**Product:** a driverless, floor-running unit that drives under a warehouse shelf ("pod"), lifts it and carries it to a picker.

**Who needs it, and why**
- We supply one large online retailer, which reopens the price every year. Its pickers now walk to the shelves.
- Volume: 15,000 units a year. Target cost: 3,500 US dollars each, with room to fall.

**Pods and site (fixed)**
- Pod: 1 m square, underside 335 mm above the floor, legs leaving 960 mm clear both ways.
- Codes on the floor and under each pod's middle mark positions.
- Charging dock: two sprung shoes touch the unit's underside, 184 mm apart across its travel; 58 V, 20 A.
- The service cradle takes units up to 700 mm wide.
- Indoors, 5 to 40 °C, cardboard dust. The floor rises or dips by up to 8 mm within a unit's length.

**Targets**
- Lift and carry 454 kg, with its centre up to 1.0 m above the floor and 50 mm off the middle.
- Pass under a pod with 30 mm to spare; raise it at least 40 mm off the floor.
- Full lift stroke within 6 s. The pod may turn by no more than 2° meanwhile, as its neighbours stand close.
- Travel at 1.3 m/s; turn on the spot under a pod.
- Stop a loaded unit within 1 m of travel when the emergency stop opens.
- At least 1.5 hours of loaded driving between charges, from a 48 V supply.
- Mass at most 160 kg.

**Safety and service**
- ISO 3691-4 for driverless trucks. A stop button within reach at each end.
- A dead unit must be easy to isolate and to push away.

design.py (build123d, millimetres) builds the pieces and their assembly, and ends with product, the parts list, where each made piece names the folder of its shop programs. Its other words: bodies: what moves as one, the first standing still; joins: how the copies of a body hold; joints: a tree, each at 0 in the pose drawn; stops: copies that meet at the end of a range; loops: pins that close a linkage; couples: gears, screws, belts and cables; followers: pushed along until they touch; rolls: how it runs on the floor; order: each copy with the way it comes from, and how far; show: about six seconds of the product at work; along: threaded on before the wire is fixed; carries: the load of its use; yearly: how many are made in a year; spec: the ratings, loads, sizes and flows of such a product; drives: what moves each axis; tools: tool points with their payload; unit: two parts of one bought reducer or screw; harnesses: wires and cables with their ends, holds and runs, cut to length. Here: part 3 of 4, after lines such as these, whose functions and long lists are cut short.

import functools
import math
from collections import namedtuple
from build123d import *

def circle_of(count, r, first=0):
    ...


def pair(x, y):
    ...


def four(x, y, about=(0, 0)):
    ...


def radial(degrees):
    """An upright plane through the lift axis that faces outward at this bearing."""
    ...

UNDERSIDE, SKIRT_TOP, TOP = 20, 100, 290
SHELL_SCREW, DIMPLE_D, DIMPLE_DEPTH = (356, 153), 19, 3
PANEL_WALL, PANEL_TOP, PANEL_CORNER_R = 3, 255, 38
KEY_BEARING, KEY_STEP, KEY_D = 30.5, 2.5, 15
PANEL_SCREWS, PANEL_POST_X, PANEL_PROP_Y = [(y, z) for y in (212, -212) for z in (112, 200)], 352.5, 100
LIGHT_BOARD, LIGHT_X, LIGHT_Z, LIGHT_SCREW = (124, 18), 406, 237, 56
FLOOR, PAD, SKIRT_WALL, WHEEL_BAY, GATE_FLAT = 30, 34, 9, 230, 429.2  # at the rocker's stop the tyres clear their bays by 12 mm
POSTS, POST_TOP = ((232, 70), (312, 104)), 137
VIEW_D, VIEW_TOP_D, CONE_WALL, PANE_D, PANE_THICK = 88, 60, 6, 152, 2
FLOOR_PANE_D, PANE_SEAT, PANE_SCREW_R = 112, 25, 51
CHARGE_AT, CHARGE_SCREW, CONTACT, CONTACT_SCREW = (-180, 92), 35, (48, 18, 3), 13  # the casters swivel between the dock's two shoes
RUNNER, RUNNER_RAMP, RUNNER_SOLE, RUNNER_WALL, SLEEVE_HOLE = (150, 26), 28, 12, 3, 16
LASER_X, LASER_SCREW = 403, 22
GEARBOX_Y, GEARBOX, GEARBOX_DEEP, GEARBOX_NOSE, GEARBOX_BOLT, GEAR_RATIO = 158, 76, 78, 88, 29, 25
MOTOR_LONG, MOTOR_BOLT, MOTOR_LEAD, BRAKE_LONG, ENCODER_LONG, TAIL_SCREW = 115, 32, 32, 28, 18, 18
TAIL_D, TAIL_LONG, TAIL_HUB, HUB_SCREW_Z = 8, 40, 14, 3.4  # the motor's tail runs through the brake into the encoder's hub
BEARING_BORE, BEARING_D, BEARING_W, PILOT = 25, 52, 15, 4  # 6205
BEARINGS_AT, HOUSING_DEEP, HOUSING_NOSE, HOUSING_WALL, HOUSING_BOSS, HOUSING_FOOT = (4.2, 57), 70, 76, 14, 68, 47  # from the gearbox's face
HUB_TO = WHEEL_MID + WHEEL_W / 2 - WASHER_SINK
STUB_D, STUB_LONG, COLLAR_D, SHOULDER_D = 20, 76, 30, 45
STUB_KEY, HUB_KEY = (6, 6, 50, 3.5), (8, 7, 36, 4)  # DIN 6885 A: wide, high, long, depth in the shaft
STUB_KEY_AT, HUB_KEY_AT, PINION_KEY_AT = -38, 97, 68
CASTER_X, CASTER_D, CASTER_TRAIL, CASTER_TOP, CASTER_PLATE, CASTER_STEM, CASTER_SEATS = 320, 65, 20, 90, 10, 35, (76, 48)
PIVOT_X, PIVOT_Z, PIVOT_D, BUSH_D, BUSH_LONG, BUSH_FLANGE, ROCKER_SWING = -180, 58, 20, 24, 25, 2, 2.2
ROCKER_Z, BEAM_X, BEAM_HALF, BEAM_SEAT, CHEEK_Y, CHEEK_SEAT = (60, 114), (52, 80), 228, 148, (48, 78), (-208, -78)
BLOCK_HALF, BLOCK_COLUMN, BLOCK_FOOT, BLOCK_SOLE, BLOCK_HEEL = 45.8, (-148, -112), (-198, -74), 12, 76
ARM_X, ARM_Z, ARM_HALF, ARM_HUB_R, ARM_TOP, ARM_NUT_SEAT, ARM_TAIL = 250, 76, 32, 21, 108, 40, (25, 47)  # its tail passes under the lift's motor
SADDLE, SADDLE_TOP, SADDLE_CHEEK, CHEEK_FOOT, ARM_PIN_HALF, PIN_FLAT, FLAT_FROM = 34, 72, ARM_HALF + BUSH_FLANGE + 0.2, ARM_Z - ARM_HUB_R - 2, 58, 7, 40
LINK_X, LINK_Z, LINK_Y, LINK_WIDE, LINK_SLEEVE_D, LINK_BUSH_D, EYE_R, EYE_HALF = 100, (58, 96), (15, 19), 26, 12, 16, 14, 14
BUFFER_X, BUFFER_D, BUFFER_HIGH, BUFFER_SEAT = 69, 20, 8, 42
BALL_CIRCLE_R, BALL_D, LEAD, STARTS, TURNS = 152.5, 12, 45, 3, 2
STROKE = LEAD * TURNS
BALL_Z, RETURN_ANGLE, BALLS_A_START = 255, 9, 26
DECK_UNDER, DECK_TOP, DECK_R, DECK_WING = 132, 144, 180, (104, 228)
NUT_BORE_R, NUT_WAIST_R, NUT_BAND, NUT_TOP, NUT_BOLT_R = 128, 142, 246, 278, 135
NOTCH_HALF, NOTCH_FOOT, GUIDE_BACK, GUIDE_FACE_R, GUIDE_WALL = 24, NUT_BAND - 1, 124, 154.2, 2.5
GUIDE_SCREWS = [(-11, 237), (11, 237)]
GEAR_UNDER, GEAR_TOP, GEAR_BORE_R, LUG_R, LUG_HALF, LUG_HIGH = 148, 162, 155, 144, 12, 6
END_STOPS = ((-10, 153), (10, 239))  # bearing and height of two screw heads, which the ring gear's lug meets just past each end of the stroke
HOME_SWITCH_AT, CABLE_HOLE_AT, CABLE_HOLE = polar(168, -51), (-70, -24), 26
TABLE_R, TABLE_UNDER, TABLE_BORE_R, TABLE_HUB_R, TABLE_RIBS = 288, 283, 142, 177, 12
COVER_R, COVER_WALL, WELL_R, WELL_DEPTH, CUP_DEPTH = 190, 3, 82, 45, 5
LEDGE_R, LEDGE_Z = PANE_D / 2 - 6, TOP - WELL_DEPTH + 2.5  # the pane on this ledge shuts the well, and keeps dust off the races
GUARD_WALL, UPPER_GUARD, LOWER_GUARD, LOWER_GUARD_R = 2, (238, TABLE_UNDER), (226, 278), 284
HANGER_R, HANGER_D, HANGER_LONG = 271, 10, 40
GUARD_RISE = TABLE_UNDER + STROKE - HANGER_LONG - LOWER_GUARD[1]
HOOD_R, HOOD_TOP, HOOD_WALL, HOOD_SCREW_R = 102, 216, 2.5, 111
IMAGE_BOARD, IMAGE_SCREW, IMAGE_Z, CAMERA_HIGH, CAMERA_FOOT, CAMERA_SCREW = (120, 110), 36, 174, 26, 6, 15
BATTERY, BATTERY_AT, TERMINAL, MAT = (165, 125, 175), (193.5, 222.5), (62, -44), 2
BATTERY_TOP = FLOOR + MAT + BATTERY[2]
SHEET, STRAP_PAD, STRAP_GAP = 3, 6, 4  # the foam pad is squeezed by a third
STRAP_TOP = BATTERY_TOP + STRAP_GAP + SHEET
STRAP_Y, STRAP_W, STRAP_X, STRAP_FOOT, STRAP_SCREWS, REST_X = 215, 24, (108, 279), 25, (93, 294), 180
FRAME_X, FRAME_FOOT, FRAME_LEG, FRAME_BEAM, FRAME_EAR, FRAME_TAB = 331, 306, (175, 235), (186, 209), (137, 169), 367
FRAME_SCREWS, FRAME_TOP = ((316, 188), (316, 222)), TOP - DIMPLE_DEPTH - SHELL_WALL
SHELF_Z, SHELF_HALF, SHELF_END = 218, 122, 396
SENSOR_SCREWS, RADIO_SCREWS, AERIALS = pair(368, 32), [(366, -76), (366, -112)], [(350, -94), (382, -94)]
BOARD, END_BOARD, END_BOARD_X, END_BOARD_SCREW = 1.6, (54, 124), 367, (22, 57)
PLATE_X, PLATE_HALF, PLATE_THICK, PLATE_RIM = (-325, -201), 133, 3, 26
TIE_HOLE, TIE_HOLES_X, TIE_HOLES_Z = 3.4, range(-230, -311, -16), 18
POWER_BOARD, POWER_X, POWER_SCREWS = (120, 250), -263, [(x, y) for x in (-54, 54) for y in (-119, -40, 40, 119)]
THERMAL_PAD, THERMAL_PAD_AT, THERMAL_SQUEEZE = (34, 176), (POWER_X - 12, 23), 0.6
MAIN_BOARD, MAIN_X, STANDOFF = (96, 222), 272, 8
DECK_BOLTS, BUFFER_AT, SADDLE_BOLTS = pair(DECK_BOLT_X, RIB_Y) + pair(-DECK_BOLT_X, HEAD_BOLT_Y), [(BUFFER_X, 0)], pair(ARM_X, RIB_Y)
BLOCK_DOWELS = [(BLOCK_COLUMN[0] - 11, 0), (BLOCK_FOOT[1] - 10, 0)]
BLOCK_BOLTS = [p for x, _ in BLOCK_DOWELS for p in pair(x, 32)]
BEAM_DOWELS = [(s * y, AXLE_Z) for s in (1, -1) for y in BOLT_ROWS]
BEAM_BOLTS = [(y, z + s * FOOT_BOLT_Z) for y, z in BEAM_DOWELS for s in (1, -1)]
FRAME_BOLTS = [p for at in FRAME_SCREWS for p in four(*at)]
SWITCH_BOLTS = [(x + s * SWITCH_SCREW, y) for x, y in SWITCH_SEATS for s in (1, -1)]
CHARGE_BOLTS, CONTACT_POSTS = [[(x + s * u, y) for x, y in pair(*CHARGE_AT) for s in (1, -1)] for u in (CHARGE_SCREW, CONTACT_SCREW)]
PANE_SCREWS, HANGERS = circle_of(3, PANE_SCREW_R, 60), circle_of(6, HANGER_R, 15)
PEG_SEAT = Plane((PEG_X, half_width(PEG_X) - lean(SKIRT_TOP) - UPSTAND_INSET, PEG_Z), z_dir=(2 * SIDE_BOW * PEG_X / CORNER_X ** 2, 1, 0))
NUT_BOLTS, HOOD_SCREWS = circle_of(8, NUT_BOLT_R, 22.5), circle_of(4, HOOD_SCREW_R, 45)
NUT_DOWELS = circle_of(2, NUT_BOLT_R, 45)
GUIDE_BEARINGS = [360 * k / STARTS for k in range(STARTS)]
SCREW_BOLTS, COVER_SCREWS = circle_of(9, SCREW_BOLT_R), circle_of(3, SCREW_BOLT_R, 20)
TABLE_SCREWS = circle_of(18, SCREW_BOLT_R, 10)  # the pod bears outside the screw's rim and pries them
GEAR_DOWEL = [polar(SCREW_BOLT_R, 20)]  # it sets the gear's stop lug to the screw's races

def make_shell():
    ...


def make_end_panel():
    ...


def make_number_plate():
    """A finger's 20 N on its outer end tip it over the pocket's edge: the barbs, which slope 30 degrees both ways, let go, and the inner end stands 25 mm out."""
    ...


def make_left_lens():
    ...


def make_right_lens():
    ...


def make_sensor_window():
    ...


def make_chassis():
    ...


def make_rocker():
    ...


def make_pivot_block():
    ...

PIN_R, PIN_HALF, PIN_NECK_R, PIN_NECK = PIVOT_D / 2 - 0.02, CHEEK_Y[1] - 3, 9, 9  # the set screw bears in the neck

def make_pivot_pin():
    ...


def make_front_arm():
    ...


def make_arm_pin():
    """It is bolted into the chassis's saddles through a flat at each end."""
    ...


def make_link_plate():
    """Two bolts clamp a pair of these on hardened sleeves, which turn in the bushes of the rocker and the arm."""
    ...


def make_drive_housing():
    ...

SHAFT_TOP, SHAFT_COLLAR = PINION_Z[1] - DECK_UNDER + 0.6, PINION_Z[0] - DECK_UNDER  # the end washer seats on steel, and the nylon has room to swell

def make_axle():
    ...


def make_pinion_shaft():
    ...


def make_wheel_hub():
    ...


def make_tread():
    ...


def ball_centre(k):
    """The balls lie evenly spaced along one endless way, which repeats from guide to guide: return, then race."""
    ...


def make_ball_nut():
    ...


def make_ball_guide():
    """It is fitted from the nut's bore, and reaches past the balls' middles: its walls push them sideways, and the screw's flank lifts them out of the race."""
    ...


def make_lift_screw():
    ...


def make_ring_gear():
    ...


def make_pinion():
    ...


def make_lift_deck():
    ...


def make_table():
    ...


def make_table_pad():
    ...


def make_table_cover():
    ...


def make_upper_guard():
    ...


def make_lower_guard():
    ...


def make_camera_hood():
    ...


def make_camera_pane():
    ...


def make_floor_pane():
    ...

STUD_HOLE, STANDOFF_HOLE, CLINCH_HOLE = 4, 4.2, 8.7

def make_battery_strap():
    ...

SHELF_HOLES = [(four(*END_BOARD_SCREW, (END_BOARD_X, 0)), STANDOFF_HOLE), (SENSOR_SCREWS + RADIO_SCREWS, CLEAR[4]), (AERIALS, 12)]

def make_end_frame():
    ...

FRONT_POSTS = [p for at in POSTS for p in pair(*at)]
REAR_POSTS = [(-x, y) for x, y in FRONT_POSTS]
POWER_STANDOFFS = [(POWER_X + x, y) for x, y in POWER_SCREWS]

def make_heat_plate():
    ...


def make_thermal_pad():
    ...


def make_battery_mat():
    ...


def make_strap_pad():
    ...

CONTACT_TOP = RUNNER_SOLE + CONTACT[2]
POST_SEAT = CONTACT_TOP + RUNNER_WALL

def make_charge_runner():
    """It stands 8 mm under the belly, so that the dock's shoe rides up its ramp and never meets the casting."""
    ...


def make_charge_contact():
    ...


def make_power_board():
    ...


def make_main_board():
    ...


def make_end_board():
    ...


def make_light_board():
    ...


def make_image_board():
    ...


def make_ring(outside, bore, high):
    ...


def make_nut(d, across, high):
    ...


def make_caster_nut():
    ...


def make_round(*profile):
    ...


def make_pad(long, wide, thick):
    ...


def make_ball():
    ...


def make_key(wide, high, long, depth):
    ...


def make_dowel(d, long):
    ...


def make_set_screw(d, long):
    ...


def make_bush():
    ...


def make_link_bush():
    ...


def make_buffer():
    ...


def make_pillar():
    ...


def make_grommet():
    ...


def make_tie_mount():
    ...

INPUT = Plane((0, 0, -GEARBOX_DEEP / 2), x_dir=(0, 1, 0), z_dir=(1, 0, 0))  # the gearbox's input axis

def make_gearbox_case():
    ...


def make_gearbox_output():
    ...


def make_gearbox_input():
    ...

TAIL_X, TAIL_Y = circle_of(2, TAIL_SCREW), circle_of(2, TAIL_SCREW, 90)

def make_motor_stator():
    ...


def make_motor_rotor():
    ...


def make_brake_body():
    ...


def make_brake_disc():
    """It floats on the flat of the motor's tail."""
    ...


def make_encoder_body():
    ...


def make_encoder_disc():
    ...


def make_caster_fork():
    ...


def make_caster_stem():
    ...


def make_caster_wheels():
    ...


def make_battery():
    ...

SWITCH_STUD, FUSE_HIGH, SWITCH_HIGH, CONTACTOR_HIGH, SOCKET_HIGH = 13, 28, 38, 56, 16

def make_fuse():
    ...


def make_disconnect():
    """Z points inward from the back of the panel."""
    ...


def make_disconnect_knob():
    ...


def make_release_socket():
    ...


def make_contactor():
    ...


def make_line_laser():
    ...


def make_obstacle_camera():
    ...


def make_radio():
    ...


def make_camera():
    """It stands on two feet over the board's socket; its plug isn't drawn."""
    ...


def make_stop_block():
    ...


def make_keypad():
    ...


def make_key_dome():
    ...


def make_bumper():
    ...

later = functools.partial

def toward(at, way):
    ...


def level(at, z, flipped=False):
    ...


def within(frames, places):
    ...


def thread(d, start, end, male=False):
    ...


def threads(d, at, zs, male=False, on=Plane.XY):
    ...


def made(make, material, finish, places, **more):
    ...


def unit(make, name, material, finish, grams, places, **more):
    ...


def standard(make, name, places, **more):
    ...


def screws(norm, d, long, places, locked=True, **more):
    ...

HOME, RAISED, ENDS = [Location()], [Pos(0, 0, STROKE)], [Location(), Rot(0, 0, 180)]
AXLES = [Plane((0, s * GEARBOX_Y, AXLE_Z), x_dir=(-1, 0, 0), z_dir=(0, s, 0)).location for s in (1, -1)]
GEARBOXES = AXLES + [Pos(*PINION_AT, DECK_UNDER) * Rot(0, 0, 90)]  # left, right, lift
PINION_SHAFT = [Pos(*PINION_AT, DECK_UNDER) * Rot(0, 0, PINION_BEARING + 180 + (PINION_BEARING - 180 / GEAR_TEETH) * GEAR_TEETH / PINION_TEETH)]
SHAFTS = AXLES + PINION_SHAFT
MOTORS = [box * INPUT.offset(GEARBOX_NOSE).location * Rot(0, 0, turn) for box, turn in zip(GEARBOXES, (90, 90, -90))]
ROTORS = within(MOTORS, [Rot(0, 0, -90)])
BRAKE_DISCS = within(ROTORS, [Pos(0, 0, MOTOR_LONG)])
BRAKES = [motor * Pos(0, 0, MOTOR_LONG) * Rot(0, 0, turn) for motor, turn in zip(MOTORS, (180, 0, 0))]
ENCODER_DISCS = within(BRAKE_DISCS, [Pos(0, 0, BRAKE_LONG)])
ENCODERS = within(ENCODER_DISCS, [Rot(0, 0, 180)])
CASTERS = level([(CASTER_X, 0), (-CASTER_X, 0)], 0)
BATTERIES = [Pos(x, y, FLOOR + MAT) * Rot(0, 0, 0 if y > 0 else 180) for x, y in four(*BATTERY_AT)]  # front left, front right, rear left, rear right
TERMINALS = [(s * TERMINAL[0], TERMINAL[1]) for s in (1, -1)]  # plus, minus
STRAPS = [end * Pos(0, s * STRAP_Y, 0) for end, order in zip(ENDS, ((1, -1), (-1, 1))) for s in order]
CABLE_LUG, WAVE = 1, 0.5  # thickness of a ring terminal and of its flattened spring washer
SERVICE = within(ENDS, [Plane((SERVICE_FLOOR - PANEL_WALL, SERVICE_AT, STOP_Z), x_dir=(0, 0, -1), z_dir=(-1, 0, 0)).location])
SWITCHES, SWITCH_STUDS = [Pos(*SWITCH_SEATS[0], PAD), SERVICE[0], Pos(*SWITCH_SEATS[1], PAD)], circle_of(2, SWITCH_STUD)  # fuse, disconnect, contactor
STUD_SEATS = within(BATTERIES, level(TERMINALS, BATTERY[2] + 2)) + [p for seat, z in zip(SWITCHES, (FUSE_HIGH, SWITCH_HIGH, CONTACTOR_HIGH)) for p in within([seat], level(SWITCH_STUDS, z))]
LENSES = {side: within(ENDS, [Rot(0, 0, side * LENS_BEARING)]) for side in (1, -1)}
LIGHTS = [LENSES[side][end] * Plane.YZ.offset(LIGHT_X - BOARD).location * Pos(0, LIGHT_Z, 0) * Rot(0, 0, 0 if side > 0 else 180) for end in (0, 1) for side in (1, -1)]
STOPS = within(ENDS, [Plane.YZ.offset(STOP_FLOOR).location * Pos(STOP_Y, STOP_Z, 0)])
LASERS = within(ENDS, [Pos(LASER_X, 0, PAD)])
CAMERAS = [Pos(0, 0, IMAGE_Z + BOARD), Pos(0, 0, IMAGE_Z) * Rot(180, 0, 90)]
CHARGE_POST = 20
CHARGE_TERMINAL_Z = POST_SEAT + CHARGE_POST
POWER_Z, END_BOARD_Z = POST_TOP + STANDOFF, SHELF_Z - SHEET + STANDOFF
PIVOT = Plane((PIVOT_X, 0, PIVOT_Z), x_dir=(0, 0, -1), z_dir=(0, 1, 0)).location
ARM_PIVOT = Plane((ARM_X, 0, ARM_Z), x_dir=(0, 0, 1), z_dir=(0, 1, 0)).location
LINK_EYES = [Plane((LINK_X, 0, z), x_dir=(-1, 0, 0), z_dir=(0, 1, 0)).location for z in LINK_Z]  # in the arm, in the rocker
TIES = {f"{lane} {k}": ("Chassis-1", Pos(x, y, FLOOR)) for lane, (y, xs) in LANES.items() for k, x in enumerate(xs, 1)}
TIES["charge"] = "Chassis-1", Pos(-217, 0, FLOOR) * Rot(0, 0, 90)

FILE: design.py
TIES |= {"left link": ("Lift deck-1", Pos(0, 212, DECK_TOP)), "right link": ("Lift deck-1", Pos(0, -212, DECK_TOP))}
TIES |= {f"keypad {n}": (f"End frame-{n}", end * Plane.YZ.offset(FRAME_X + SHEET / 2).location * Pos(188, 180, 0) * Rot(0, 0, 90)) for n, end in enumerate(ENDS, 1)}
TIES |= {f"beam {k}": ("End frame-2", Plane.YZ.offset(SHEET / 2 - FRAME_X).location * Pos(y, 202, 0)) for k, y in enumerate((-45, 100), 1)}
TIES |= {f"front beam {k}": ("End frame-1", ENDS[1] * Plane.YZ.offset(SHEET / 2 - FRAME_X).location * Pos(y, 198, 0)) for k, y in enumerate((-80, 70), 1)}

ALLOY, BLACK, ZINC, STEEL = "aluminium A356", "#1c1d20 plastic", "zinc steel", "steel"
MOTOR = "brushless DC motor 48 V, 2 N m rated, 3.3 N m and 1 kW peak, 4000 rpm, rear shaft 8 x 40"
REDUCER = "right-angle bevel planetary gearbox 25:1, 46 N m, hollow shaft 20, lip seals"
ENCODER, HOLDING_BRAKE = "incremental encoder 1024 lines with commutation tracks, 5 V, bore 8", "spring-applied brake 12 V 5 W, 1.3 N m, through bore 8"
CASTER, KEYPAD = f"twin-wheel swivel caster 65 mm, polyurethane, 350 kg, stem M16 x {CASTER_STEM}", "membrane keypad, three lit keys, with lead"
DISCONNECT = "panel-mount battery disconnect switch 60 V 100 A"

PIECES = {
    # Chassis and skin
    "Chassis": made(make_chassis, ALLOY, "aluminium", HOME),
    "Shell": made(make_shell, "ABS", "#e8691b plastic", HOME),
    "Shell screw": screws("ISO7380", 6, 12, level(four(*SHELL_SCREW), TOP - DIMPLE_DEPTH + 1.6), finish="stainless steel"),
    "Shell washer": standard(later(make_ring, 12, 6.4, 1.6), "ISO7089 M6", level(four(*SHELL_SCREW), TOP - DIMPLE_DEPTH)),
    "Shell peg": screws("ISO4762", 3, 4, [PEG_SEAT.location], finish="stainless steel"),
    "Bumper edge": unit(make_bumper, "pressure-sensitive safety edge 11 x 9, cut to length, with end caps, 8k2 resistor and lead", "rubber EPDM", "black rubber", 60, ENDS),
    "End panel": made(make_end_panel, "ABS", BLACK, ENDS),
    "Left lens": made(make_left_lens, "PC", "#1450d8 plastic", LENSES[1]),
    "Right lens": made(make_right_lens, "PC", "#1450d8 plastic", LENSES[-1]),
    "Light board": made(make_light_board, "FR4", "white plastic", LIGHTS),
    "Light screw": screws("TAPPING", 2.9, 9.5, within(LIGHTS, level(circle_of(2, LIGHT_SCREW), 0, True))),
    "Sensor window": made(make_sensor_window, "PC", "#0a0806 plastic", ENDS),
    "Number plate": made(make_number_plate, "ABS", "#4c4e54 plastic", ENDS),
    "Stop button": unit(later(make_round, (0, -15), (11, -15), (11, 3), (13, 3), (13, 8), (10, 8), (10, 11), (15, 11), (15, 20, 4), (0, 21)),
                        "emergency stop actuator 22 mm, 30 mm mushroom, twist release", "PA6", "#c8161d plastic", 22, STOPS, threads=[thread(22, (0, 0, 0), (0, 0, -15), True)]),
    "Stop collar": unit(later(make_ring, 35, 22.2, 3), "emergency stop collar 22 mm", "PA6", "#d8b020 plastic", 2, STOPS),
    "Stop switch": unit(make_stop_block, "emergency stop contact block, two normally closed contacts with direct opening, 24 V 3 A, with panel nut", "PA6", BLACK, 35,
                        within(STOPS, [Pos(0, 0, -PANEL_WALL)]), threads=[thread(22, (0, 0, 0), (0, 0, -14))]),
    "Keypad": unit(make_keypad, KEYPAD, "PET", BLACK, 3, ENDS),
    "Key dome": unit(make_key_dome, KEYPAD, "PET", "#dfe6f2 plastic", 0.2, within(ENDS, [Rot(0, 0, KEY_BEARING + k * KEY_STEP) for k in (-1, 0, 1)])),
    "End frame": made(make_end_frame, "galvanised steel DX51D", ZINC, ENDS),
    "Panel screw": screws("TAPPING", 4.2, 32, PANEL_HEADS := within(ENDS, [toward((FRAME_X - SHEET / 2, y, z), (-1, 0, 0)) for y, z in PANEL_SCREWS])),
    "Panel spacer": unit(later(make_ring, 10, 4.2, PANEL_POST_X - FRAME_X - SHEET / 2), "nylon spacer 10 x 4.2 x 20", "PA6", BLACK, 1.5, within(PANEL_HEADS, level([(0, 0)], -SHEET, True))),
    "Frame screw": screws("ISO4762", 6, 12, level(FRAME_BOLTS, PAD + SHEET)),
    "Clinch nut": standard(later(make_round, (3, -0.9), (CLINCH_HOLE / 2, -0.9), (CLINCH_HOLE / 2, 0), (5.5, 0), (5.5, 4), (3, 4)), "CLINCH M6",
                           within(ENDS, level(pair(*SHELL_SCREW), FRAME_TOP - SHEET, True))),
    # Casters and rocker
    "Caster stem": unit(make_caster_stem, CASTER, STEEL, ZINC, 400, CASTERS, threads=[thread(16, (0, 0, CASTER_TOP + 4), (0, 0, CASTER_TOP + CASTER_STEM), True)]),
    "Caster fork": unit(make_caster_fork, CASTER, STEEL, ZINC, 590, CASTERS),
    "Caster wheels": unit(make_caster_wheels, CASTER, "TPU", "dark grey plastic", 700, within(CASTERS, [toward((-CASTER_TRAIL, 0, CASTER_D / 2), (0, 1, 0))])),
    "Caster washer": standard(later(make_ring, 30, 17, 3), "ISO7089 M16", within(CASTERS, [Pos(0, 0, CASTER_TOP + CASTER_PLATE)])),
    "Caster nut": unit(make_caster_nut, "nylon-insert lock nut DIN 985 M16", STEEL, ZINC, 32, within(CASTERS, [Pos(0, 0, CASTER_TOP + CASTER_PLATE + 3)]),
                       threads=[thread(16, (0, 0, 0), (0, 0, 16))]),
    "Rocker": made(make_rocker, ALLOY, "aluminium", HOME),
    "Pivot bush": unit(make_bush, "flanged sintered bronze bush 20 x 24 x 25", "sintered bronze", "bronze", 26,
                       [toward((PIVOT_X, s * CHEEK_Y[0], PIVOT_Z), (0, -s, 0)) for s in (1, -1)] + [toward((ARM_X, s * ARM_HALF, ARM_Z), (0, s, 0)) for s in (1, -1)]),
    "Pivot pin": made(make_pivot_pin, "steel C45", STEEL, [PIVOT]),
    "Pivot block": made(make_pivot_block, "aluminium 6061-T6", "aluminium", HOME),
    "Pin screw": standard(later(make_set_screw, 8, 12), "ISO4026 M8x12 with locking patch", level([(PIVOT_X, 0)], PIVOT_Z - PIN_NECK_R - 12, True)),
    "Block dowel": standard(later(make_dowel, 6, 24), "ISO2338 6x24", level(BLOCK_DOWELS, PAD - 13)),
    "Block bolt": screws("ISO4762", 8, 25, level(BLOCK_BOLTS[2:], PAD + BLOCK_SOLE)),
    "Heel bolt": screws("ISO4762", 8, 55, level(BLOCK_BOLTS[:2], BLOCK_HEEL)),
    "Front arm": made(make_front_arm, "steel C45", "blackened steel", HOME),
    "Arm pin": made(make_arm_pin, "steel C45", STEEL, [ARM_PIVOT]),
    "Saddle bolt": screws("ISO4762", 8, 35, level(SADDLE_BOLTS, ARM_Z + PIN_FLAT)),

    "Link plate": made(make_link_plate, "structural steel S355", ZINC, [Plane((LINK_X, y, LINK_Z[0]), x_dir=(0, 0, 1), z_dir=(0, 1, 0)).location for y in (LINK_Y[0], -LINK_Y[1])]),
    "Link bush": unit(make_link_bush, "sintered bronze bush 12 x 16 x 25", "sintered bronze", "bronze", 15, LINK_EYES),
    "Link sleeve": unit(later(make_ring, LINK_SLEEVE_D, 8.2, 2 * LINK_Y[0]), "hardened and ground steel sleeve 12 x 8.2 x 30", STEEL, STEEL, 14, within(LINK_EYES, [Pos(0, 0, -LINK_Y[0])])),
    "Link bolt": screws("ISO4762", 8, 50, within(LINK_EYES, [Pos(0, 0, LINK_Y[1])])),
    "Link nut": standard(later(make_nut, 8, 13, 6.8), "ISO4032 M8", within(LINK_EYES, level([(0, 0)], -LINK_Y[1], True))),
    "Buffer": unit(make_buffer, "rubber buffer 20 x 8, 70 Shore A, with steel stud M6 x 10", "rubber NR", "black rubber", 8, level(BUFFER_AT, BUFFER_SEAT) + level(BUFFER_AT, DECK_UNDER, True),
                   threads=[thread(6, (0, 0, 0), (0, 0, -10), True)]),
    # Gearmotors
    "Gearbox case": unit(make_gearbox_case, REDUCER, "aluminium", "grey paint", 2600, GEARBOXES, threads=threads(5, four(MOTOR_BOLT, MOTOR_BOLT), (GEARBOX_NOSE, GEARBOX_NOSE - 12), on=INPUT)),
    "Gearbox output": unit(make_gearbox_output, REDUCER, STEEL, STEEL, 500, SHAFTS),
    "Gearbox input": unit(make_gearbox_input, REDUCER, STEEL, STEEL, 240, ROTORS),
    "Gearbox bolt": screws("ISO4762", 8, 90, within(GEARBOXES, level(four(GEARBOX_BOLT, GEARBOX_BOLT), -GEARBOX_DEEP, True))),
    "Motor stator": unit(make_motor_stator, MOTOR, STEEL, "black paint", 2200, MOTORS, threads=threads(3, TAIL_Y, (MOTOR_LONG, MOTOR_LONG - 10))),
    "Motor rotor": unit(make_motor_rotor, MOTOR, STEEL, STEEL, 750, ROTORS),
    "Motor screw": screws("ISO4762", 5, 20, within(MOTORS, level(four(MOTOR_BOLT, MOTOR_BOLT), 10))),
    "Brake body": unit(make_brake_body, HOLDING_BRAKE, STEEL, ZINC, 300, BRAKES, threads=threads(3, TAIL_X, (BRAKE_LONG, BRAKE_LONG - 10))),
    "Brake disc": unit(make_brake_disc, HOLDING_BRAKE, STEEL, STEEL, 27, BRAKE_DISCS),
    "Encoder body": unit(make_encoder_body, ENCODER, "PA6", BLACK, 40, ENCODERS),
    "Encoder disc": unit(make_encoder_disc, ENCODER, "aluminium", "aluminium", 5, ENCODER_DISCS, threads=threads(3, [(0, HUB_SCREW_Z)], (TAIL_HUB / 2, TAIL_D / 2 - 1), on=Plane.YZ)),
    "Hub screw": standard(later(make_set_screw, 3, 3), "ISO4026 M3x3 with locking patch", within(ENCODER_DISCS, [toward((TAIL_D / 2 + 2, 0, HUB_SCREW_Z), (1, 0, 0))])),
    "Encoder screw": screws("ISO4762", 3, 25, within(ENCODERS, level(TAIL_Y, ENCODER_LONG))),
    "Brake screw": screws("ISO4762", 3, 25, within(BRAKES, level(TAIL_Y, ENCODER_LONG))),
    # Wheels
    "Drive housing": made(make_drive_housing, ALLOY, "aluminium", AXLES),
    "Housing dowel": standard(later(make_dowel, 6, 24), "ISO2338 6x24", [toward((BEAM_X[0] - 12, y, z), (1, 0, 0)) for y, z in BEAM_DOWELS]),
    "Housing bolt": screws("ISO4762", 8, 45, [toward((BEAM_X[1], y, z), (1, 0, 0)) for y, z in BEAM_BOLTS]),
    "Bearing outer": standard(later(make_ring, BEARING_D, 34, BEARING_W), "BEARING 6205", within(AXLES, [Pos(0, 0, z) for z in BEARINGS_AT])),
    "Bearing inner": standard(later(make_ring, 33.6, BEARING_BORE, BEARING_W), "BEARING 6205", within(AXLES, [Pos(0, 0, z) for z in BEARINGS_AT])),
    "Axle": made(make_axle, "steel C45", STEEL, AXLES),
    "Gearbox key": unit(later(make_key, *STUB_KEY), "parallel key DIN 6885 A 6 x 6 x 50", STEEL, STEEL, 14, within(SHAFTS, [Pos(STUB_D / 2, 0, STUB_KEY_AT)])),
    "Hub key": unit(later(make_key, *HUB_KEY), "parallel key DIN 6885 A 8 x 7 x 36", STEEL, STEEL, 15,
                    [shaft * Pos(BEARING_BORE / 2, 0, z) for shaft, z in zip(SHAFTS, (HUB_KEY_AT, HUB_KEY_AT, PINION_KEY_AT))]),
    "Wheel hub": made(make_wheel_hub, "cast iron", "cast iron", AXLES),
    "Tread": made(make_tread, "rubber CR", "#4b4c50 rubber", AXLES),
    "End washer": unit(later(make_ring, 32, 8.4, 4), "shaft end washer 8.4 x 32 x 4", STEEL, ZINC, 23, SHAFT_ENDS := within(AXLES, [Pos(0, 0, HUB_TO)])
                       + within(PINION_SHAFT, [Pos(0, 0, SHAFT_TOP), Pos(0, 0, -GEARBOX_DEEP - 0.5) * Rot(180, 0, 0)])),
    "End screw": screws("ISO7380", 8, 20, within(SHAFT_ENDS, [Pos(0, 0, 4)])),
    # Lift
    "Lift deck": made(make_lift_deck, ALLOY, "aluminium", HOME),
    "Deck bolt": screws("ISO10642", 8, 30, level(DECK_BOLTS, DECK_TOP)),
    "Deck grommet": unit(make_grommet, "push-in rubber grommet 25 x 18 for a 12 mm wall", "rubber EPDM", "black rubber", 6, level([CABLE_HOLE_AT], DECK_UNDER)),
    "Ball nut": made(make_ball_nut, "aluminium 7075-T6", "#4a4a48 anodised aluminium", HOME),
    "Nut dowel": standard(later(make_dowel, 6, 24), "ISO2338 6x24", level(NUT_DOWELS, DECK_UNDER + 1)),
    "Nut bolt": screws("ISO10642", 8, 25, level(NUT_BOLTS, DECK_UNDER, True)),
    "Ball guide": made(make_ball_guide, "acetal (POM)", "white plastic", GUIDES := [Rot(0, 0, a) for a in GUIDE_BEARINGS]),
    "Guide screw": screws("ISO7380", 3, 12, within(GUIDES, [toward((GUIDE_BACK, y, z), (-1, 0, 0)) for y, z in GUIDE_SCREWS])),
    "Ball": standard(make_ball, f"BALL {BALL_D}", within(GUIDES, [Pos(ball_centre(k)) for k in range(BALLS_A_START)])),
    "End stop": screws("ISO4762", 8, 12, [radial(a).offset(NUT_WAIST_R).location * Pos(0, z, 0) for a, z in END_STOPS]),
    "Lift screw": made(make_lift_screw, "aluminium 7075-T6", "#4a4a48 anodised aluminium", RAISED),
    "Ring gear": made(make_ring_gear, ALLOY, "aluminium", RAISED),
    "Gear dowel": standard(later(make_dowel, 4, 16), "ISO2338 4x16", level(GEAR_DOWEL, GEAR_UNDER + STROKE + 2)),
    "Gear screw": screws("ISO10642", 5, 25, level(SCREW_BOLTS, GEAR_UNDER + STROKE, True)),
    "Pinion shaft": made(make_pinion_shaft, "steel C45", STEEL, PINION_SHAFT),
    "Pinion": made(make_pinion, "PA6", "#ece6d2 plastic", within(PINION_SHAFT, [Pos(0, 0, SHAFT_COLLAR)])),
    "Home switch": unit(later(make_round, (0, -38), (5, -38), (5, -34), (6, -34), (6, 0), (0, 0)), "inductive proximity switch M12, 4 mm on all metals, NPN, 12 V, with plug", "brass", "nickel", 25,
                        level([HOME_SWITCH_AT], GEAR_UNDER - 2), threads=[thread(12, (0, 0, 0), (0, 0, -34), True)]),
    "Switch nut": unit(later(make_nut, 12, 17, 4), "sensor lock nut M12 x 1", "brass", "nickel", 4, level([HOME_SWITCH_AT], DECK_UNDER - 4), threads=[thread(12, (0, 0, 0), (0, 0, 4))]),
    "Table": made(make_table, ALLOY, "#26272b paint", RAISED),
    "Table screw": screws("ISO10642", 5, 25, level(TABLE_SCREWS, TOP + STROKE)),
    "Table pad": made(make_table_pad, "rubber NBR", "black rubber", RAISED),
    "Table cover": made(make_table_cover, "ABS", "#26272b plastic", RAISED),
    "Cover screw": screws("ISO7380", 4, 8, level(COVER_SCREWS, TOP + STROKE - CUP_DEPTH + 2.5), finish="blackened steel"),
    "Upper guard": made(make_upper_guard, "ABS", BLACK, RAISED),
    "Lower guard": made(make_lower_guard, "ABS", "#26272b plastic", [Pos(0, 0, GUARD_RISE)]),
    "Guard hanger": unit(later(make_ring, HANGER_D, 5.3, HANGER_LONG), "aluminium spacer 10 x 5.3 x 40", "aluminium", "aluminium", 6, level(HANGERS, HANGER_Z := TABLE_UNDER + STROKE - GUARD_WALL - HANGER_LONG)),
    "Guard washer": unit(later(make_ring, 20, 5.3, 1.5), "mudguard washer 5.3 x 20 x 1.5", STEEL, ZINC, 3.5, level(HANGERS, HANGER_Z, True)),
    "Guard screw": screws("ISO4762", 5, 50, level(HANGERS, HANGER_Z - 1.5, True)),
    "Guard rest": unit(later(make_ring, 14, 4, LOWER_GUARD[0] - STRAP_TOP), "nylon spacer 14 x 12, tapped M4", "PA6", "white plastic", 4,
                       within(STRAPS, [Pos(REST_X, 0, STRAP_TOP)]), threads=[thread(4, (0, 0, 0), (0, 0, 12))]),
    "Rest stud": standard(later(make_round, (0, 0), (2, 0), (2, 11.5), (1.5, 12), (0, 12)), "STUD M4x12", within(STRAPS, [Pos(REST_X, 0, STRAP_TOP - SHEET)])),
    # Cameras and sensors
    "Image board": made(make_image_board, "FR4", "green plastic", [Pos(0, 0, IMAGE_Z)]),
    "Camera": unit(make_camera, "global-shutter camera module with M12 lens, 3.3 V, 16-pin board-to-board plug", "PC", BLACK, 12, CAMERAS,
                   threads=threads(2, circle_of(2, CAMERA_SCREW), (0, CAMERA_FOOT))),
    "Camera screw": screws("ISO4762", 2, 6, within(CAMERAS, level(circle_of(2, CAMERA_SCREW), -BOARD, True))),
    "Board pillar": unit(make_pillar, "hexagon pillar M3 x 30, male and female", "brass", "nickel", 6, level(four(IMAGE_SCREW, IMAGE_SCREW), DECK_TOP),
                         threads=[thread(3, (0, 0, 0), (0, 0, -6), True), thread(3, (0, 0, IMAGE_Z - DECK_TOP), (0, 0, IMAGE_Z - DECK_TOP - 8))]),
    "Image screw": screws("ISO4762", 3, 6, level(four(IMAGE_SCREW, IMAGE_SCREW), IMAGE_Z + BOARD)),
    "Camera hood": made(make_camera_hood, "ABS", "#101012 plastic", HOME),
    "Hood screw": screws("ISO4762", 4, 12, level(HOOD_SCREWS, DECK_TOP + HOOD_WALL), finish="blackened steel"),
    "Camera pane": made(make_camera_pane, "PC", "clear", [Pos(0, 0, LEDGE_Z + STROKE)]),
    "Floor pane": made(make_floor_pane, "PC", "clear", [Pos(0, 0, PANE_SEAT - PANE_THICK)]),
    "Pane screw": screws("ISO7380", 3, 8, level(PANE_SCREWS, PANE_SEAT - PANE_THICK, True)),
    "Obstacle camera": unit(make_obstacle_camera, "infrared obstacle camera 12 V 3 W, CAN, with lead", "aluminium", "black paint", 320, ENDS,
                            threads=threads(4, SENSOR_SCREWS, (SHELF_Z - SHEET, SHELF_Z - SHEET - 8))),
    "Sensor screw": screws("ISO7380", 4, 10, within(ENDS, level(SENSOR_SCREWS, SHELF_Z))),
    "Line laser": unit(make_line_laser, "infrared line laser module, class 1, 12 V", "aluminium", "black paint", 60, LASERS),
    "Laser screw": screws("ISO4762", 4, 12, level(four(LASER_X, LASER_SCREW), PAD + 4)),
    "Radio": unit(make_radio, "dual-band WLAN bridge module, Ethernet with passive 12 V feed", "aluminium", "aluminium", 90, HOME,
                  threads=threads(4, RADIO_SCREWS, (SHELF_Z - SHEET, SHELF_Z - SHEET - 8)) + threads(6, AERIALS, (SHELF_Z, SHELF_Z + 6), True)),
    "Radio screw": screws("ISO7380", 4, 10, level(RADIO_SCREWS, SHELF_Z)),
    "Aerial": unit(later(make_round, (3, 0), (5, 0), (5, 14), (4, 50, 3), (0, 50), (0, 5), (3, 5)), "stub aerial 2.4 and 5 GHz, RP-SMA", "ABS", BLACK, 6, level(AERIALS, SHELF_Z + 1),
                   threads=[thread(6, (0, 0, 0), (0, 0, 5))]),
    # Supply and boards
    "Battery": unit(make_battery, "sealed lead-acid battery 12 V 28 Ah, 165 x 125 x 175", "ABS", "#55585c plastic", 9800, BATTERIES,
                    threads=threads(5, TERMINALS, (BATTERY[2] + 2, BATTERY[2] + 11), True)),
    "Battery mat": made(make_battery_mat, "rubber EPDM", "black rubber", level(four(*BATTERY_AT), FLOOR)),
    "Strap pad": made(make_strap_pad, "foam", "black rubber", within(STRAPS, [Pos(BATTERY_AT[0], 0, STRAP_TOP - SHEET - STRAP_PAD)])),
    "Battery strap": made(make_battery_strap, "galvanised steel DX51D", ZINC, STRAPS),
    "Strap screw": screws("ISO4762", 6, 12, within(STRAPS, [Pos(x, 0, z + SHEET) for x, z in zip(STRAP_SCREWS, (DECK_TOP, PAD))])),
    "Battery probe": unit(later(make_pad, 16, 8, 4), "NTC temperature probe 10k, adhesive, with lead", "PA6", BLACK, 3, level(pair(-BATTERY_AT[0], 186), BATTERY_TOP)),
    "Terminal washer": standard(later(make_ring, 10, 5.3, WAVE), "DIN137 M5", within(STUD_SEATS, [Pos(0, 0, CABLE_LUG)])),
    "Terminal nut": standard(later(make_nut, 5, 8, 4.7), "ISO4032 M5", within(STUD_SEATS, [Pos(0, 0, CABLE_LUG + WAVE)])),
    "Main fuse": unit(make_fuse, "bolt-down fuse 30 A 58 V in its holder", "PA6", BLACK, 70, SWITCHES[:1], threads=threads(5, SWITCH_STUDS, (FUSE_HIGH, FUSE_HIGH + 9), True)),
    "Disconnect": unit(make_disconnect, DISCONNECT, "PA6", BLACK, 150, SERVICE[:1],
                       threads=threads(5, SWITCH_STUDS, (SWITCH_HIGH, SWITCH_HIGH + 9), True) + [thread(22, (0, 0, 0), (0, 0, -8), True)]),
    "Disconnect knob": unit(make_disconnect_knob, DISCONNECT, "PA6", "#c8161d plastic", 10, SERVICE[:1]),
    "Release socket": unit(make_release_socket, "panel socket 22 mm, 3 poles, 5 A, with lead", "PA6", BLACK, 14, SERVICE[1:], threads=[thread(22, (0, 0, 0), (0, 0, -16), True)]),
    "Panel nut": unit(later(make_nut, 22, 27, 4), "panel nut M22 x 1", "brass", "nickel", 8, within(SERVICE, level([(0, 0)], -PANEL_WALL, True)), threads=[thread(22, (0, 0, 0), (0, 0, 4))]),
    "Contactor": unit(make_contactor, "sealed DC contactor 100 A, coil 12 V 2 W, with leads", "PA6", BLACK, 190, SWITCHES[2:], threads=threads(5, SWITCH_STUDS, (CONTACTOR_HIGH, CONTACTOR_HIGH + 9), True)),
    "Switchgear screw": screws("ISO4762", 5, 16, level(SWITCH_BOLTS, PAD + 5)),
    "Charge runner": made(make_charge_runner, "PA6-GF30 V0", BLACK, level(pair(*CHARGE_AT), 0)),
    "Charge contact": made(make_charge_contact, "copper", "nickel", level(pair(*CHARGE_AT), RUNNER_SOLE)),
    # Contact, sleeve and post are clamped metal to metal
    "Contact screw": screws("ISO10642", 4, 16, level(CONTACT_POSTS, RUNNER_SOLE, True), locked=False, finish="brass"),
    "Contact sleeve": unit(later(make_ring, 7, 4.2, RUNNER_WALL), "brass spacer 7 x 4.2 x 3", "brass", "brass", 0.6, level(CONTACT_POSTS, CONTACT_TOP)),
    "Contact post": unit(later(make_nut, 4, 8, CHARGE_POST), "brass hexagon spacer M4 x 20, tapped through", "brass", "brass", 7, level(CONTACT_POSTS, POST_SEAT),
                         threads=[thread(4, (0, 0, 0), (0, 0, CHARGE_POST))]),
    "Post washer": standard(later(make_ring, 9, 4.3, WAVE), "DIN137 M4", level(CONTACT_POSTS[1::2], CHARGE_TERMINAL_Z + CABLE_LUG)),
    "Post screw": screws("ISO4762", 4, 8, level(CONTACT_POSTS[1::2], CHARGE_TERMINAL_Z + CABLE_LUG + WAVE), locked=False),
    "Charge screw": screws("ISO7380", 4, 12, level(CHARGE_BOLTS, UNDERSIDE - RUNNER_WALL, True)),
    "Heat plate": made(make_heat_plate, "aluminium 5052-H32", "aluminium", [Pos(0, 0, POST_TOP)]),
    "Plate screw": screws("ISO7380", 4, 12, level(REAR_POSTS, POST_TOP + PLATE_THICK)),
    "Thermal pad": made(make_thermal_pad, "silicone", "#8fb0c8 rubber", [Pos(*THERMAL_PAD_AT, POST_TOP + PLATE_THICK)]),
    "Standoff": standard(later(make_ring, STANDOFF_HOLE, 3, STANDOFF), "STANDOFF M3x8",
                         STANDOFFS := within(ENDS, level(SHELF_HOLES[0][0], SHELF_Z - SHEET)) + level(POWER_STANDOFFS, POST_TOP)),
    "Board screw": screws("ISO4762", 3, 6, within(STANDOFFS, [Pos(0, 0, STANDOFF + BOARD)])),
    "Power board": made(make_power_board, "FR4", "green plastic", [Pos(POWER_X, 0, POWER_Z)]),
    "Main board": made(make_main_board, "FR4", "green plastic", [Pos(MAIN_X, 0, POST_TOP)]),
    "Main screw": screws("ISO7380", 4, 10, level(FRONT_POSTS, POST_TOP + BOARD)),
    "End board": made(make_end_board, "FR4", "green plastic", within(ENDS, [Pos(END_BOARD_X, 0, END_BOARD_Z)])),
    "Tie mount": unit(make_tie_mount, "adhesive cable tie mount 19 x 19", "PA6", BLACK, 1, [place for _, place in TIES.values()]),
}


def placed(name):
    shape = PIECES[name].make()
    return [place * shape for place in PIECES[name].places]


def every(*names):
    return [f"{name}-{k + 1}" for name in names for k in range(len(PIECES[name].places))]


def share(name, n, count):
    """The copies that belong to the n-th of several like groups, each with so many."""
    return [f"{name}-{(n - 1) * count + k + 1}" for k in range(count)]


def nth(n, *names):
    return [f"{name}-{n}" for name in names]


def mounts(on):
    return [copy for copy, (base, _) in zip(every("Tie mount"), TIES.values()) if base == on]


def spot(frame, *at):
    return [round(v, 2) for v in (frame * Pos(*at)).position]


def way(frame, *along):
    return [round(v, 4) for v in (frame * Pos(*along)).position - frame.position]


# ---- Order of assembly

UP, DOWN, LEFT, RIGHT, AHEAD, BACK = [0, 0, 1], [0, 0, -1], [0, 1, 0], [0, -1, 0], [1, 0, 0], [-1, 0, 0]


def put(copies, source=None, travel=330, **more):
    return {"put": [copies] if isinstance(copies, str) else copies, **({"from": source, "travel": travel} if source else {}), **more}


def from_above(*names):
    return [put(every(name), UP) for name in names]


def group(name, steps, source=None, travel=330, **more):
    return [{"group": name, "steps": steps}, put("@" + name, source, travel, **more)]


def gearmotor_steps(n):
    tail, behind = way(MOTORS[n - 1], 0, 0, 1), way(GEARBOXES[n - 1], 0, 0, -1)
    brake = [put(nth(n, "Brake body", "Brake disc"), tail), put(share("Brake screw", n, 2), tail)]
    steps = [put(nth(n, "Gearbox case", "Gearbox output", "Gearbox input")), put(nth(n, "Motor stator", "Motor rotor"), tail), put(share("Motor screw", n, 4), tail),
             *brake, put(nth(n, "Encoder body", "Encoder disc"), tail), put(share("Encoder screw", n, 2), tail), put(f"Hub screw-{n}", way(ROTORS[n - 1], *AHEAD))]
    return group(f"gearmotor {n}", steps, behind) + [put(share("Gearbox bolt", n, 4), behind)]


def drive_steps(n):
    out, inward = way(AXLES[n - 1], 0, 0, 1), way(AXLES[n - 1], 0, 0, -1)
    axle = [put(f"Axle-{n}"), put(nth(2 * n - 1, "Bearing inner", "Bearing outer"), inward), put(nth(2 * n, "Bearing inner", "Bearing outer"), out),
            put(nth(n, "Gearbox key", "Hub key"), BACK)]
    drive = [put(f"Drive housing-{n}"), put(share("Housing dowel", n, 2), AHEAD), *group(f"axle {n}", axle, inward), *gearmotor_steps(n),
             *group(f"wheel {n}", [put(f"Wheel hub-{n}"), put(f"Tread-{n}", out)], out), put(f"End washer-{n}", out), put(f"End screw-{n}", out)]
    return group(f"drive {n}", drive, path=[[-14, 0, 0], [0, 0, 330]]) + [put(share("Housing bolt", n, 4), AHEAD)]


def caster_steps(n):
    return [put(nth(n, "Caster stem", "Caster fork", "Caster wheels"), DOWN), put(f"Caster washer-{n}", UP), put(f"Caster nut-{n}", UP)]


def rocker_steps():
    bushes = [put(f"Pivot bush-{n}", path=[[0, s * (BUSH_LONG + 5), 0], [0, 0, 100]]) for n, s in ((1, -1), (2, 1))]
    arm = [put("Front arm-1"), put("Pivot bush-3", LEFT), put("Pivot bush-4", RIGHT), put("Link bush-1", LEFT), put("Arm pin-1", LEFT), *caster_steps(1)]
    bolted = [put("Link plate-1"), put(every("Link bolt"), LEFT), put(every("Link sleeve"), RIGHT)]
    link = [*group("link", bolted, LEFT), *group("arm", arm, RIGHT), put("Link plate-2", RIGHT), put(every("Link nut"), RIGHT)]
    return group("rocker", [put("Rocker-1"), *bushes, put("Link bush-2", LEFT), put("Pivot block-1", DOWN), put("Pivot pin-1", LEFT), put("Pin screw-1", DOWN),
                            *caster_steps(2), *link, *drive_steps(1), *drive_steps(2)], UP)


def ball_steps():
    """With the screw over the nut, each race is filled through the open notch at its upper end; the last balls go in with the guides."""
    feed, guides = [], []
    for n, (bearing, guide) in enumerate(zip(GUIDE_BEARINGS, GUIDES), 1):
        riders = []
        for ball, place in zip(every("Ball"), PIECES["Ball"].places):
            ahead = (math.degrees(math.atan2(place.position.Y, place.position.X)) - bearing + 180) % 360 - 180
            if abs(ahead) < RETURN_ANGLE:
                riders.append(put(ball, way(guide, *AHEAD), 30))
            elif 0 < ahead < 360 / STARTS - RETURN_ANGLE:
                rise = LEAD * (360 / STARTS - ahead) / 360
                feed.append((n, ahead, put(ball, path=[[0, 0, round(rise, 3)], spot(GUIDES[n % STARTS], -60, 0, 0), [0, 0, 200]], lead=LEAD, at=[0, 0, 0])))
        inward = way(guide, *BACK)
        guides += [*group(f"guide {n}", [put(f"Ball guide-{n}"), *riders], path=[spot(guide, -60, 0, 0), [0, 0, 200]]), put(share("Guide screw", n, 2), inward, 60)]
    return [step for *_, step in sorted(feed, key=lambda ball: ball[:2])] + guides


def lift_steps():
    stops = [put(name, way(place, 0, 0, 1)) for name, place in zip(every("End stop"), PIECES["End stop"].places)]
    shaft = [put("Pinion shaft-1"), put(nth(3, "Gearbox key", "Hub key"), way(SHAFTS[2], 1, 0, 0))]
    cameras = [put("Image board-1"), put("Camera-1", UP), put(share("Camera screw", 1, 2), DOWN), put("Camera-2", DOWN), put(share("Camera screw", 2, 2), UP)]
    return group("lift", [
        put("Ring gear-1"), *from_above("Gear dowel", "Lift screw"), put(every("Gear screw"), DOWN), *group("nut", [put("Ball nut-1"), *stops], UP), *ball_steps(),
        *group("deck", [put("Lift deck-1"), *from_above("Nut dowel")], DOWN), put(every("Nut bolt"), DOWN), put(mounts("Lift deck-1"), UP), put("Deck grommet-1", UP), put("Buffer-2", DOWN),
        put("Home switch-1", DOWN), put("Switch nut-1", DOWN), *gearmotor_steps(3), *group("pinion shaft", shaft, UP), put("End washer-4", DOWN), put("End screw-4", DOWN),
        put("Pinion-1", UP), put("End washer-3", UP), put("End screw-3", UP), *from_above("Board pillar"), *group("cameras", cameras, UP), *from_above("Image screw")], UP)


def end_steps(n):
    out, inward = way(ENDS[n - 1], 1, 0, 0), way(ENDS[n - 1], -1, 0, 0)
    panel = [put(f"End panel-{n}"), put(f"Sensor window-{n}", inward), put([f"Keypad-{n}", *share("Key dome", n, 3)], out),
             put(f"Stop collar-{n}", out), put(f"Stop button-{n}", out), put(f"Stop switch-{n}", inward),
             put(("Disconnect-1", "Release socket-1")[n - 1], inward), put(f"Panel nut-{n}", out), *[put("Disconnect knob-1", out)] * (n == 1)]
    for k, lens in ((2 * n - 1, "Left lens"), (2 * n, "Right lens")):
        behind = way(LIGHTS[k - 1], 0, 0, -1)
        panel += group(f"light {k}", [put(f"{lens}-{n}"), put(f"Light board-{k}", behind), put(share("Light screw", k, 2), behind)], behind)
    extras = [put(mounts(f"End frame-{n}")[1:], inward)] + [put("Radio-1", DOWN), *from_above("Radio screw", "Aerial")] * (n == 1)
    return group(f"end {n}", [put(f"End frame-{n}"), put(share("Clinch nut", n, 2) + share("Standoff", n, 4), DOWN), put(f"Obstacle camera-{n}", DOWN),
                              put(share("Sensor screw", n, 2), UP), put(mounts(f"End frame-{n}")[0], out), *extras, put(f"End board-{n}", UP), put(share("Board screw", n, 4), UP),
                              put(share("Panel spacer", n, 4), out), *group(f"panel {n}", panel, out), put(share("Panel screw", n, 4), inward)], UP)


ORDER = [
    put("Chassis-1"), put("Floor pane-1", DOWN), put(every("Pane screw"), DOWN), put(mounts("Chassis-1") + ["Buffer-1"], UP),
    *[step for n in (1, 2) for step in group(f"runner {n}", [put(f"Charge runner-{n}"), put(f"Charge contact-{n}", DOWN), put(share("Contact sleeve", n, 2), UP),
                                                             put(share("Contact post", n, 2), UP), put(share("Contact screw", n, 2), DOWN)], DOWN)],
    put(every("Charge screw"), DOWN), *from_above("Post washer", "Post screw"),
    put("Shell peg-1", way(PEG_SEAT.location, 0, 0, 1)), put("Bumper edge-1", AHEAD), put("Bumper edge-2", BACK),
    *from_above("Line laser", "Laser screw", "Main fuse", "Contactor", "Switchgear screw"), *[put(share(name, 5, 2) + share(name, 7, 2), UP) for name in ("Terminal washer", "Terminal nut")],
    *from_above("Block dowel"), *rocker_steps(), *from_above("Block bolt", "Heel bolt", "Saddle bolt"),
    *lift_steps(), *from_above("Deck bolt"),
    *group("heat plate", [put("Heat plate-1"), put(share("Standoff", 2, 8), DOWN), put("Thermal pad-1", UP)], UP), *from_above("Plate screw", "Power board"), put(share("Board screw", 2, 8), UP),
    *from_above("Main board", "Main screw"), *end_steps(1), *end_steps(2), *from_above("Frame screw"), *[put(share(name, 6, 2), BACK, 20) for name in ("Terminal washer", "Terminal nut")],
    *from_above("Camera hood", "Hood screw", "Battery mat", "Battery", "Battery probe"),
    *[step for n in (1, 2, 3, 4) for step in group(f"strap {n}", [put(f"Battery strap-{n}"), put(f"Rest stud-{n}", DOWN), put(f"Guard rest-{n}", UP), put(f"Strap pad-{n}", DOWN)], UP)],
    *from_above("Strap screw"), put(every("Terminal washer")[:8], UP), put(every("Terminal nut")[:8], UP),
    *group("table", [put("Table-1"), put("Table pad-1", UP), *[put(every(name), DOWN) for name in ("Upper guard", "Guard hanger", "Lower guard", "Guard washer", "Guard screw")]], UP),
    *from_above("Table screw"), *group("cover", [put("Table cover-1"), put("Camera pane-1", UP)], UP),
    *from_above("Cover screw", "Shell", "Shell washer", "Shell screw"), put("Number plate-1", AHEAD), put("Number plate-2", BACK),
]

JOINS = [
    *[[copy, "Chassis-1", "glue"] for copy in every("Bumper edge", "Battery mat")], ["Camera pane-1", "Table cover-1", "glue"], ["Table pad-1", "Table-1", "glue"],
    ["Thermal pad-1", "Heat plate-1", "glue"], *[[*nth(n, "Number plate", "End panel"), "snap"] for n in (1, 2)],
    *[[copy, base, "glue"] for copy, (base, _) in zip(every("Tie mount"), TIES.values())],
    *[[copy, f"End panel-{n}", "glue"] for n in (1, 2) for copy in nth(n, "Left lens", "Right lens", "Sensor window", "Keypad")],
    *[[f"Battery probe-{n}", f"Battery-{n + 2}", "glue"] for n in (1, 2)], *[[f"Strap pad-{n}", f"Battery strap-{n}", "glue"] for n in (1, 2, 3, 4)],
    *[[copy, f"End frame-{n}", "press"] for n in (1, 2) for copy in share("Clinch nut", n, 2) + share("Standoff", n, 4)],
    *[[copy, "Heat plate-1", "press"] for copy in share("Standoff", 2, 8)], *[[copy, "Chassis-1", "press"] for copy in every("Block dowel")],
    *[[copy, "Rocker-1", "press"] for copy in share("Pivot bush", 1, 2) + ["Link bush-2"]], *[[copy, "Front arm-1", "press"] for copy in share("Pivot bush", 2, 2) + ["Link bush-1"]],
    *[[copy, f"Drive housing-{n}", "press"] for n in (1, 2) for copy in share("Housing dowel", n, 2)],
    ["Gear dowel-1", "Ring gear-1", "press"], *[[copy, "Lift deck-1", "press"] for copy in every("Nut dowel")],
    *[[f"Rest stud-{n}", f"Battery strap-{n}", "press"] for n in (1, 2, 3, 4)],
    *[[copy, f"Axle-{n}", "press"] for n in (1, 2) for copy in share("Bearing inner", n, 2)],
    *[[f"Tread-{n}", f"Wheel hub-{n}", "overmould"] for n in (1, 2)],
]

# ---- Wiring
# Rails: PACK, 48 V, held to 22 A: four batteries in series, with the 30 A fuse and the disconnect (behind the front number plate) between the front pair.
#        +48V, 22 A: PACK through the contactor, for the three bridges.   DOCK, 58 V 20 A: the charge contacts, through relay K1 to PACK.
#        +12V, 5 A: the power board's converter. Every lead has a fuse: 3 A to the main board and 0.25 A to the home switch; from the main board 1.5 A to each end board,
#        1 A to the image board and 0.75 A to the radio; from an end board 0.5 A to its lights, 0.5 A to its laser and 0.75 A to its camera.
#        +5V, 0.5 A: on the power board, for the encoders.   +3V3, 0.5 A: beside each processor.
#        STOP, 12 V, fused at 2 A: +12V through safety relay K3, for gate drivers, contactor coil and, behind a diode as BRAKES, the three brakes.
#        RETURN: from the contactor coil and the brakes through safety relay K4 to ground. Once either relay opens, the motors are dead and the brakes are on.
# The stop has two channels of opposite polarity, each through a contact of its own in both buttons and a relay of its own on both end boards, which the bumper edges open:
#        STOP_A to STOP_C, 60 mA, from +12V through the main board's watchdog relay to K3's coil; HALT_A to HALT_C, 60 mA, from ground through the power board's watchdog to K4's coil.
#        The processors read both contacts of each button and every relay back, and open both channels if they disagree.
#        A circuit apart from the processor counts the wheel encoders' pulses, and opens the power board's watchdog relay above 1.4 m/s.
# Power board: right, lift and left motor on bridges J4 to J6 (harnesses "... motor"), their encoders on J7 to J9 ("... encoder"), their brakes on J17, J12 and J16 ("... brake"),
#        contactor on J2 and J11 ("Contactor", "Coil"), home switch on J13 ("Home switch"), battery probes on J14 and J15 ("... probe"),
#        and on J18 the socket behind the rear number plate, through which 12 V from outside free the brakes of a dead unit ("Brake release").
# End boards: stop button on J2 ("... stop"), keypad on J3, lights on J4 and J5, obstacle camera on J6, line laser and bumper edge on J7 ("... skirt").
# Main board: power board on J1, end boards on J2 and J3, image board with both cameras on J4 ("... bus"), radio on J5 ("Radio").

POWER, MAIN = "Power board-1", "Main board-1"
TUB_EMPTY, LIFT_IN, BOARDS_IN, ENDS_IN = "Block dowel-1", "Deck bolt-1", "Main screw-1", "Frame screw-1"
HEAVY, PHASE, PACK_AMPS, MOTOR_AMPS = "AWG12 silicone", "AWG14 silicone", 22, 16
COLOURS = ("red", "black", "yellow", "green", "blue", "white", "brown", "grey")
CABLE_D = {"3x0.14": 3.5, "5x0.08": 3.4, "4x0.25": 4.3, "8x0.08 screened": 4.2, "4x0.14 twisted-pair": 4, "6x0.14 twisted-pair": 4.6,
           "4x0.25 twisted-pair": 4.8, "8x0.25 twisted-pair": 6.3, "6x0.34 twisted-pair": 6}
FREE = {  # the free lengths of each harness, in the order of its runs
    "Pack": [110, 125, 150, 125], "Left link": [150, 150], "Fuse lead": [195], "Cross lead": [190, 155, 110], "Disconnect lead": [110], "Right link": [150, 150],
    "Contactor": [100, 78, 115], "Charge": [95, 170, 120, 95, 44], "Left motor": [150, 85], "Left encoder": [160, 93], "Left brake": [100],
    "Right motor": [155, 112], "Right encoder": [190, 93], "Right brake": [105], "Lift motor": [220, 172, 79, 95, 135, 47], "Lift motor lead": [51],
    "Lift encoder": [225, 200, 115, 110, 68], "Lift encoder lead": [45], "Lift brake": [60, 185, 120, 102, 81, 95], "Coil": [165], "Home switch": [125, 205, 122, 102, 105],
    "Left probe": [125], "Right probe": [135], "Power bus": [210, 90, 125, 125, 125, 125, 225], "Rear bus": [205, 180, 125, 125, 125, 125, 235],
    "Front bus": [168], "Image bus": [320, 125, 125, 225], "Radio": [90], "Front stop": [160], "Front keypad": [175, 65], "Front left light": [155],
    "Front right light": [140], "Front camera": [150], "Front skirt": [185, 65, 85], "Rear stop": [160], "Rear keypad": [175, 65], "Rear left light": [155],
    "Rear right light": [140], "Rear camera": [150], "Rear skirt": [185, 65, 85], "Brake release": [100],
}


def socket(board, number, keyed="label"):
    return {"board": board, "ref": f"J{number}", "keyed": keyed}


def outlet(on, frame, at, out, by="lead", **more):
    return {"on": on, "by": by, "at": spot(frame, *at), "out": way(frame, *out), **more}


def lug(on, seat, out):
    return {"on": on, "by": "ring M5", "at": spot(STUD_SEATS[seat], 0, 0, 0), "out": out, "row": way(STUD_SEATS[seat], *UP)}


def pole(n, sign, out):
    return lug(f"Battery-{n}", 2 * n - 2 + "+-".index(sign), out)


def lane(name):
    return [tie for tie in TIES if tie[:-2] == name]


def signals(*nets, size="AWG26", amps=0.3):
    return [(net, f"{size} {colour}", amps) for net, colour in zip(nets, COLOURS)]


def cores(*nets, amps=0.1):
    return [(net, amps) for net in nets]


def supply(plus, amps):
    return cores(plus, "GND", amps=amps) + cores("CANH", "CANL")


def end_bus(plus, before, behind):
    return supply(f"+12V>{plus}", 0.8) + cores(*[f"{channel}_{side}>{channel}_{place}" for channel in ("STOP", "HALT") for side, place in (("IN", before), ("OUT", behind))])


def harness(name, after, ends, runs, bundle=5, cover=None, fork=None, **conductors):
    """Runs name their ends, ties and fork, each followed by the free length to the next and the points where the fitter leads it."""
    holds = {tie: {"tie": copy, "at": spot(place, 0, 0, 5.2 + bundle / 2), "along": way(place, *AHEAD)} for (tie, (_, place)), copy in zip(TIES.items(), every("Tie mount"))}
    holds |= {f"{side} edge {k}": {"tie": "Heat plate-1", "at": [x, s * (PLATE_HALF + 1.7 + bundle / 2), POST_TOP + TIE_HOLES_Z], "along": UP, "after": BOARDS_IN}
              for side, s in (("left", 1), ("right", -1)) for k, x in enumerate(TIE_HOLES_X, 1)}
    holds |= {tie: holds[tie] | {"after": ENDS_IN} for tie in lane("front beam")}
    holds["post"] = {"tie": "Chassis-1", "at": [9 + bundle / 2 - POSTS[1][0], -POSTS[1][1], 80], "along": UP}
    holds = {key: hold for key, hold in (holds | {"fork": fork}).items() if any(key in run for run in runs)}
    lengths = iter(FREE[name])
    runs = [[word for stop in run[:-1] for word in ([stop, next(lengths)] if isinstance(stop, str) else [list(stop)])] + run[-1:] for run in runs]
    return {"name": name, "after": after, "ends": ends, "holds": holds, "runs": [{"via": run, "cover": cover} if cover else run for run in runs], **conductors}


def link(name, after, a, b, route, wires, **more):
    """Two ends, joined pin to pin."""
    return harness(name, after, {"a": a, "b": b}, [["a", *route, "b"]], wires=[[net, f"a.{k}", f"b.{k}", size, amps] for k, (net, size, amps) in enumerate(wires, 1)], **more)


def cable(name, after, a, b, route, kind, nets):
    """A jacketed cable between two ends, joined pin to pin."""
    pins = [[net, str(k), str(k), colour, amps] for k, ((net, amps), colour) in enumerate(zip(nets, COLOURS), 1)]
    return harness(name, after, {"a": a, "b": b}, [["a", *route, "b"]], CABLE_D[kind], cables=[{"kind": kind + " cable", "d": CABLE_D[kind], "from": "a", "to": "b", "cores": pins}])
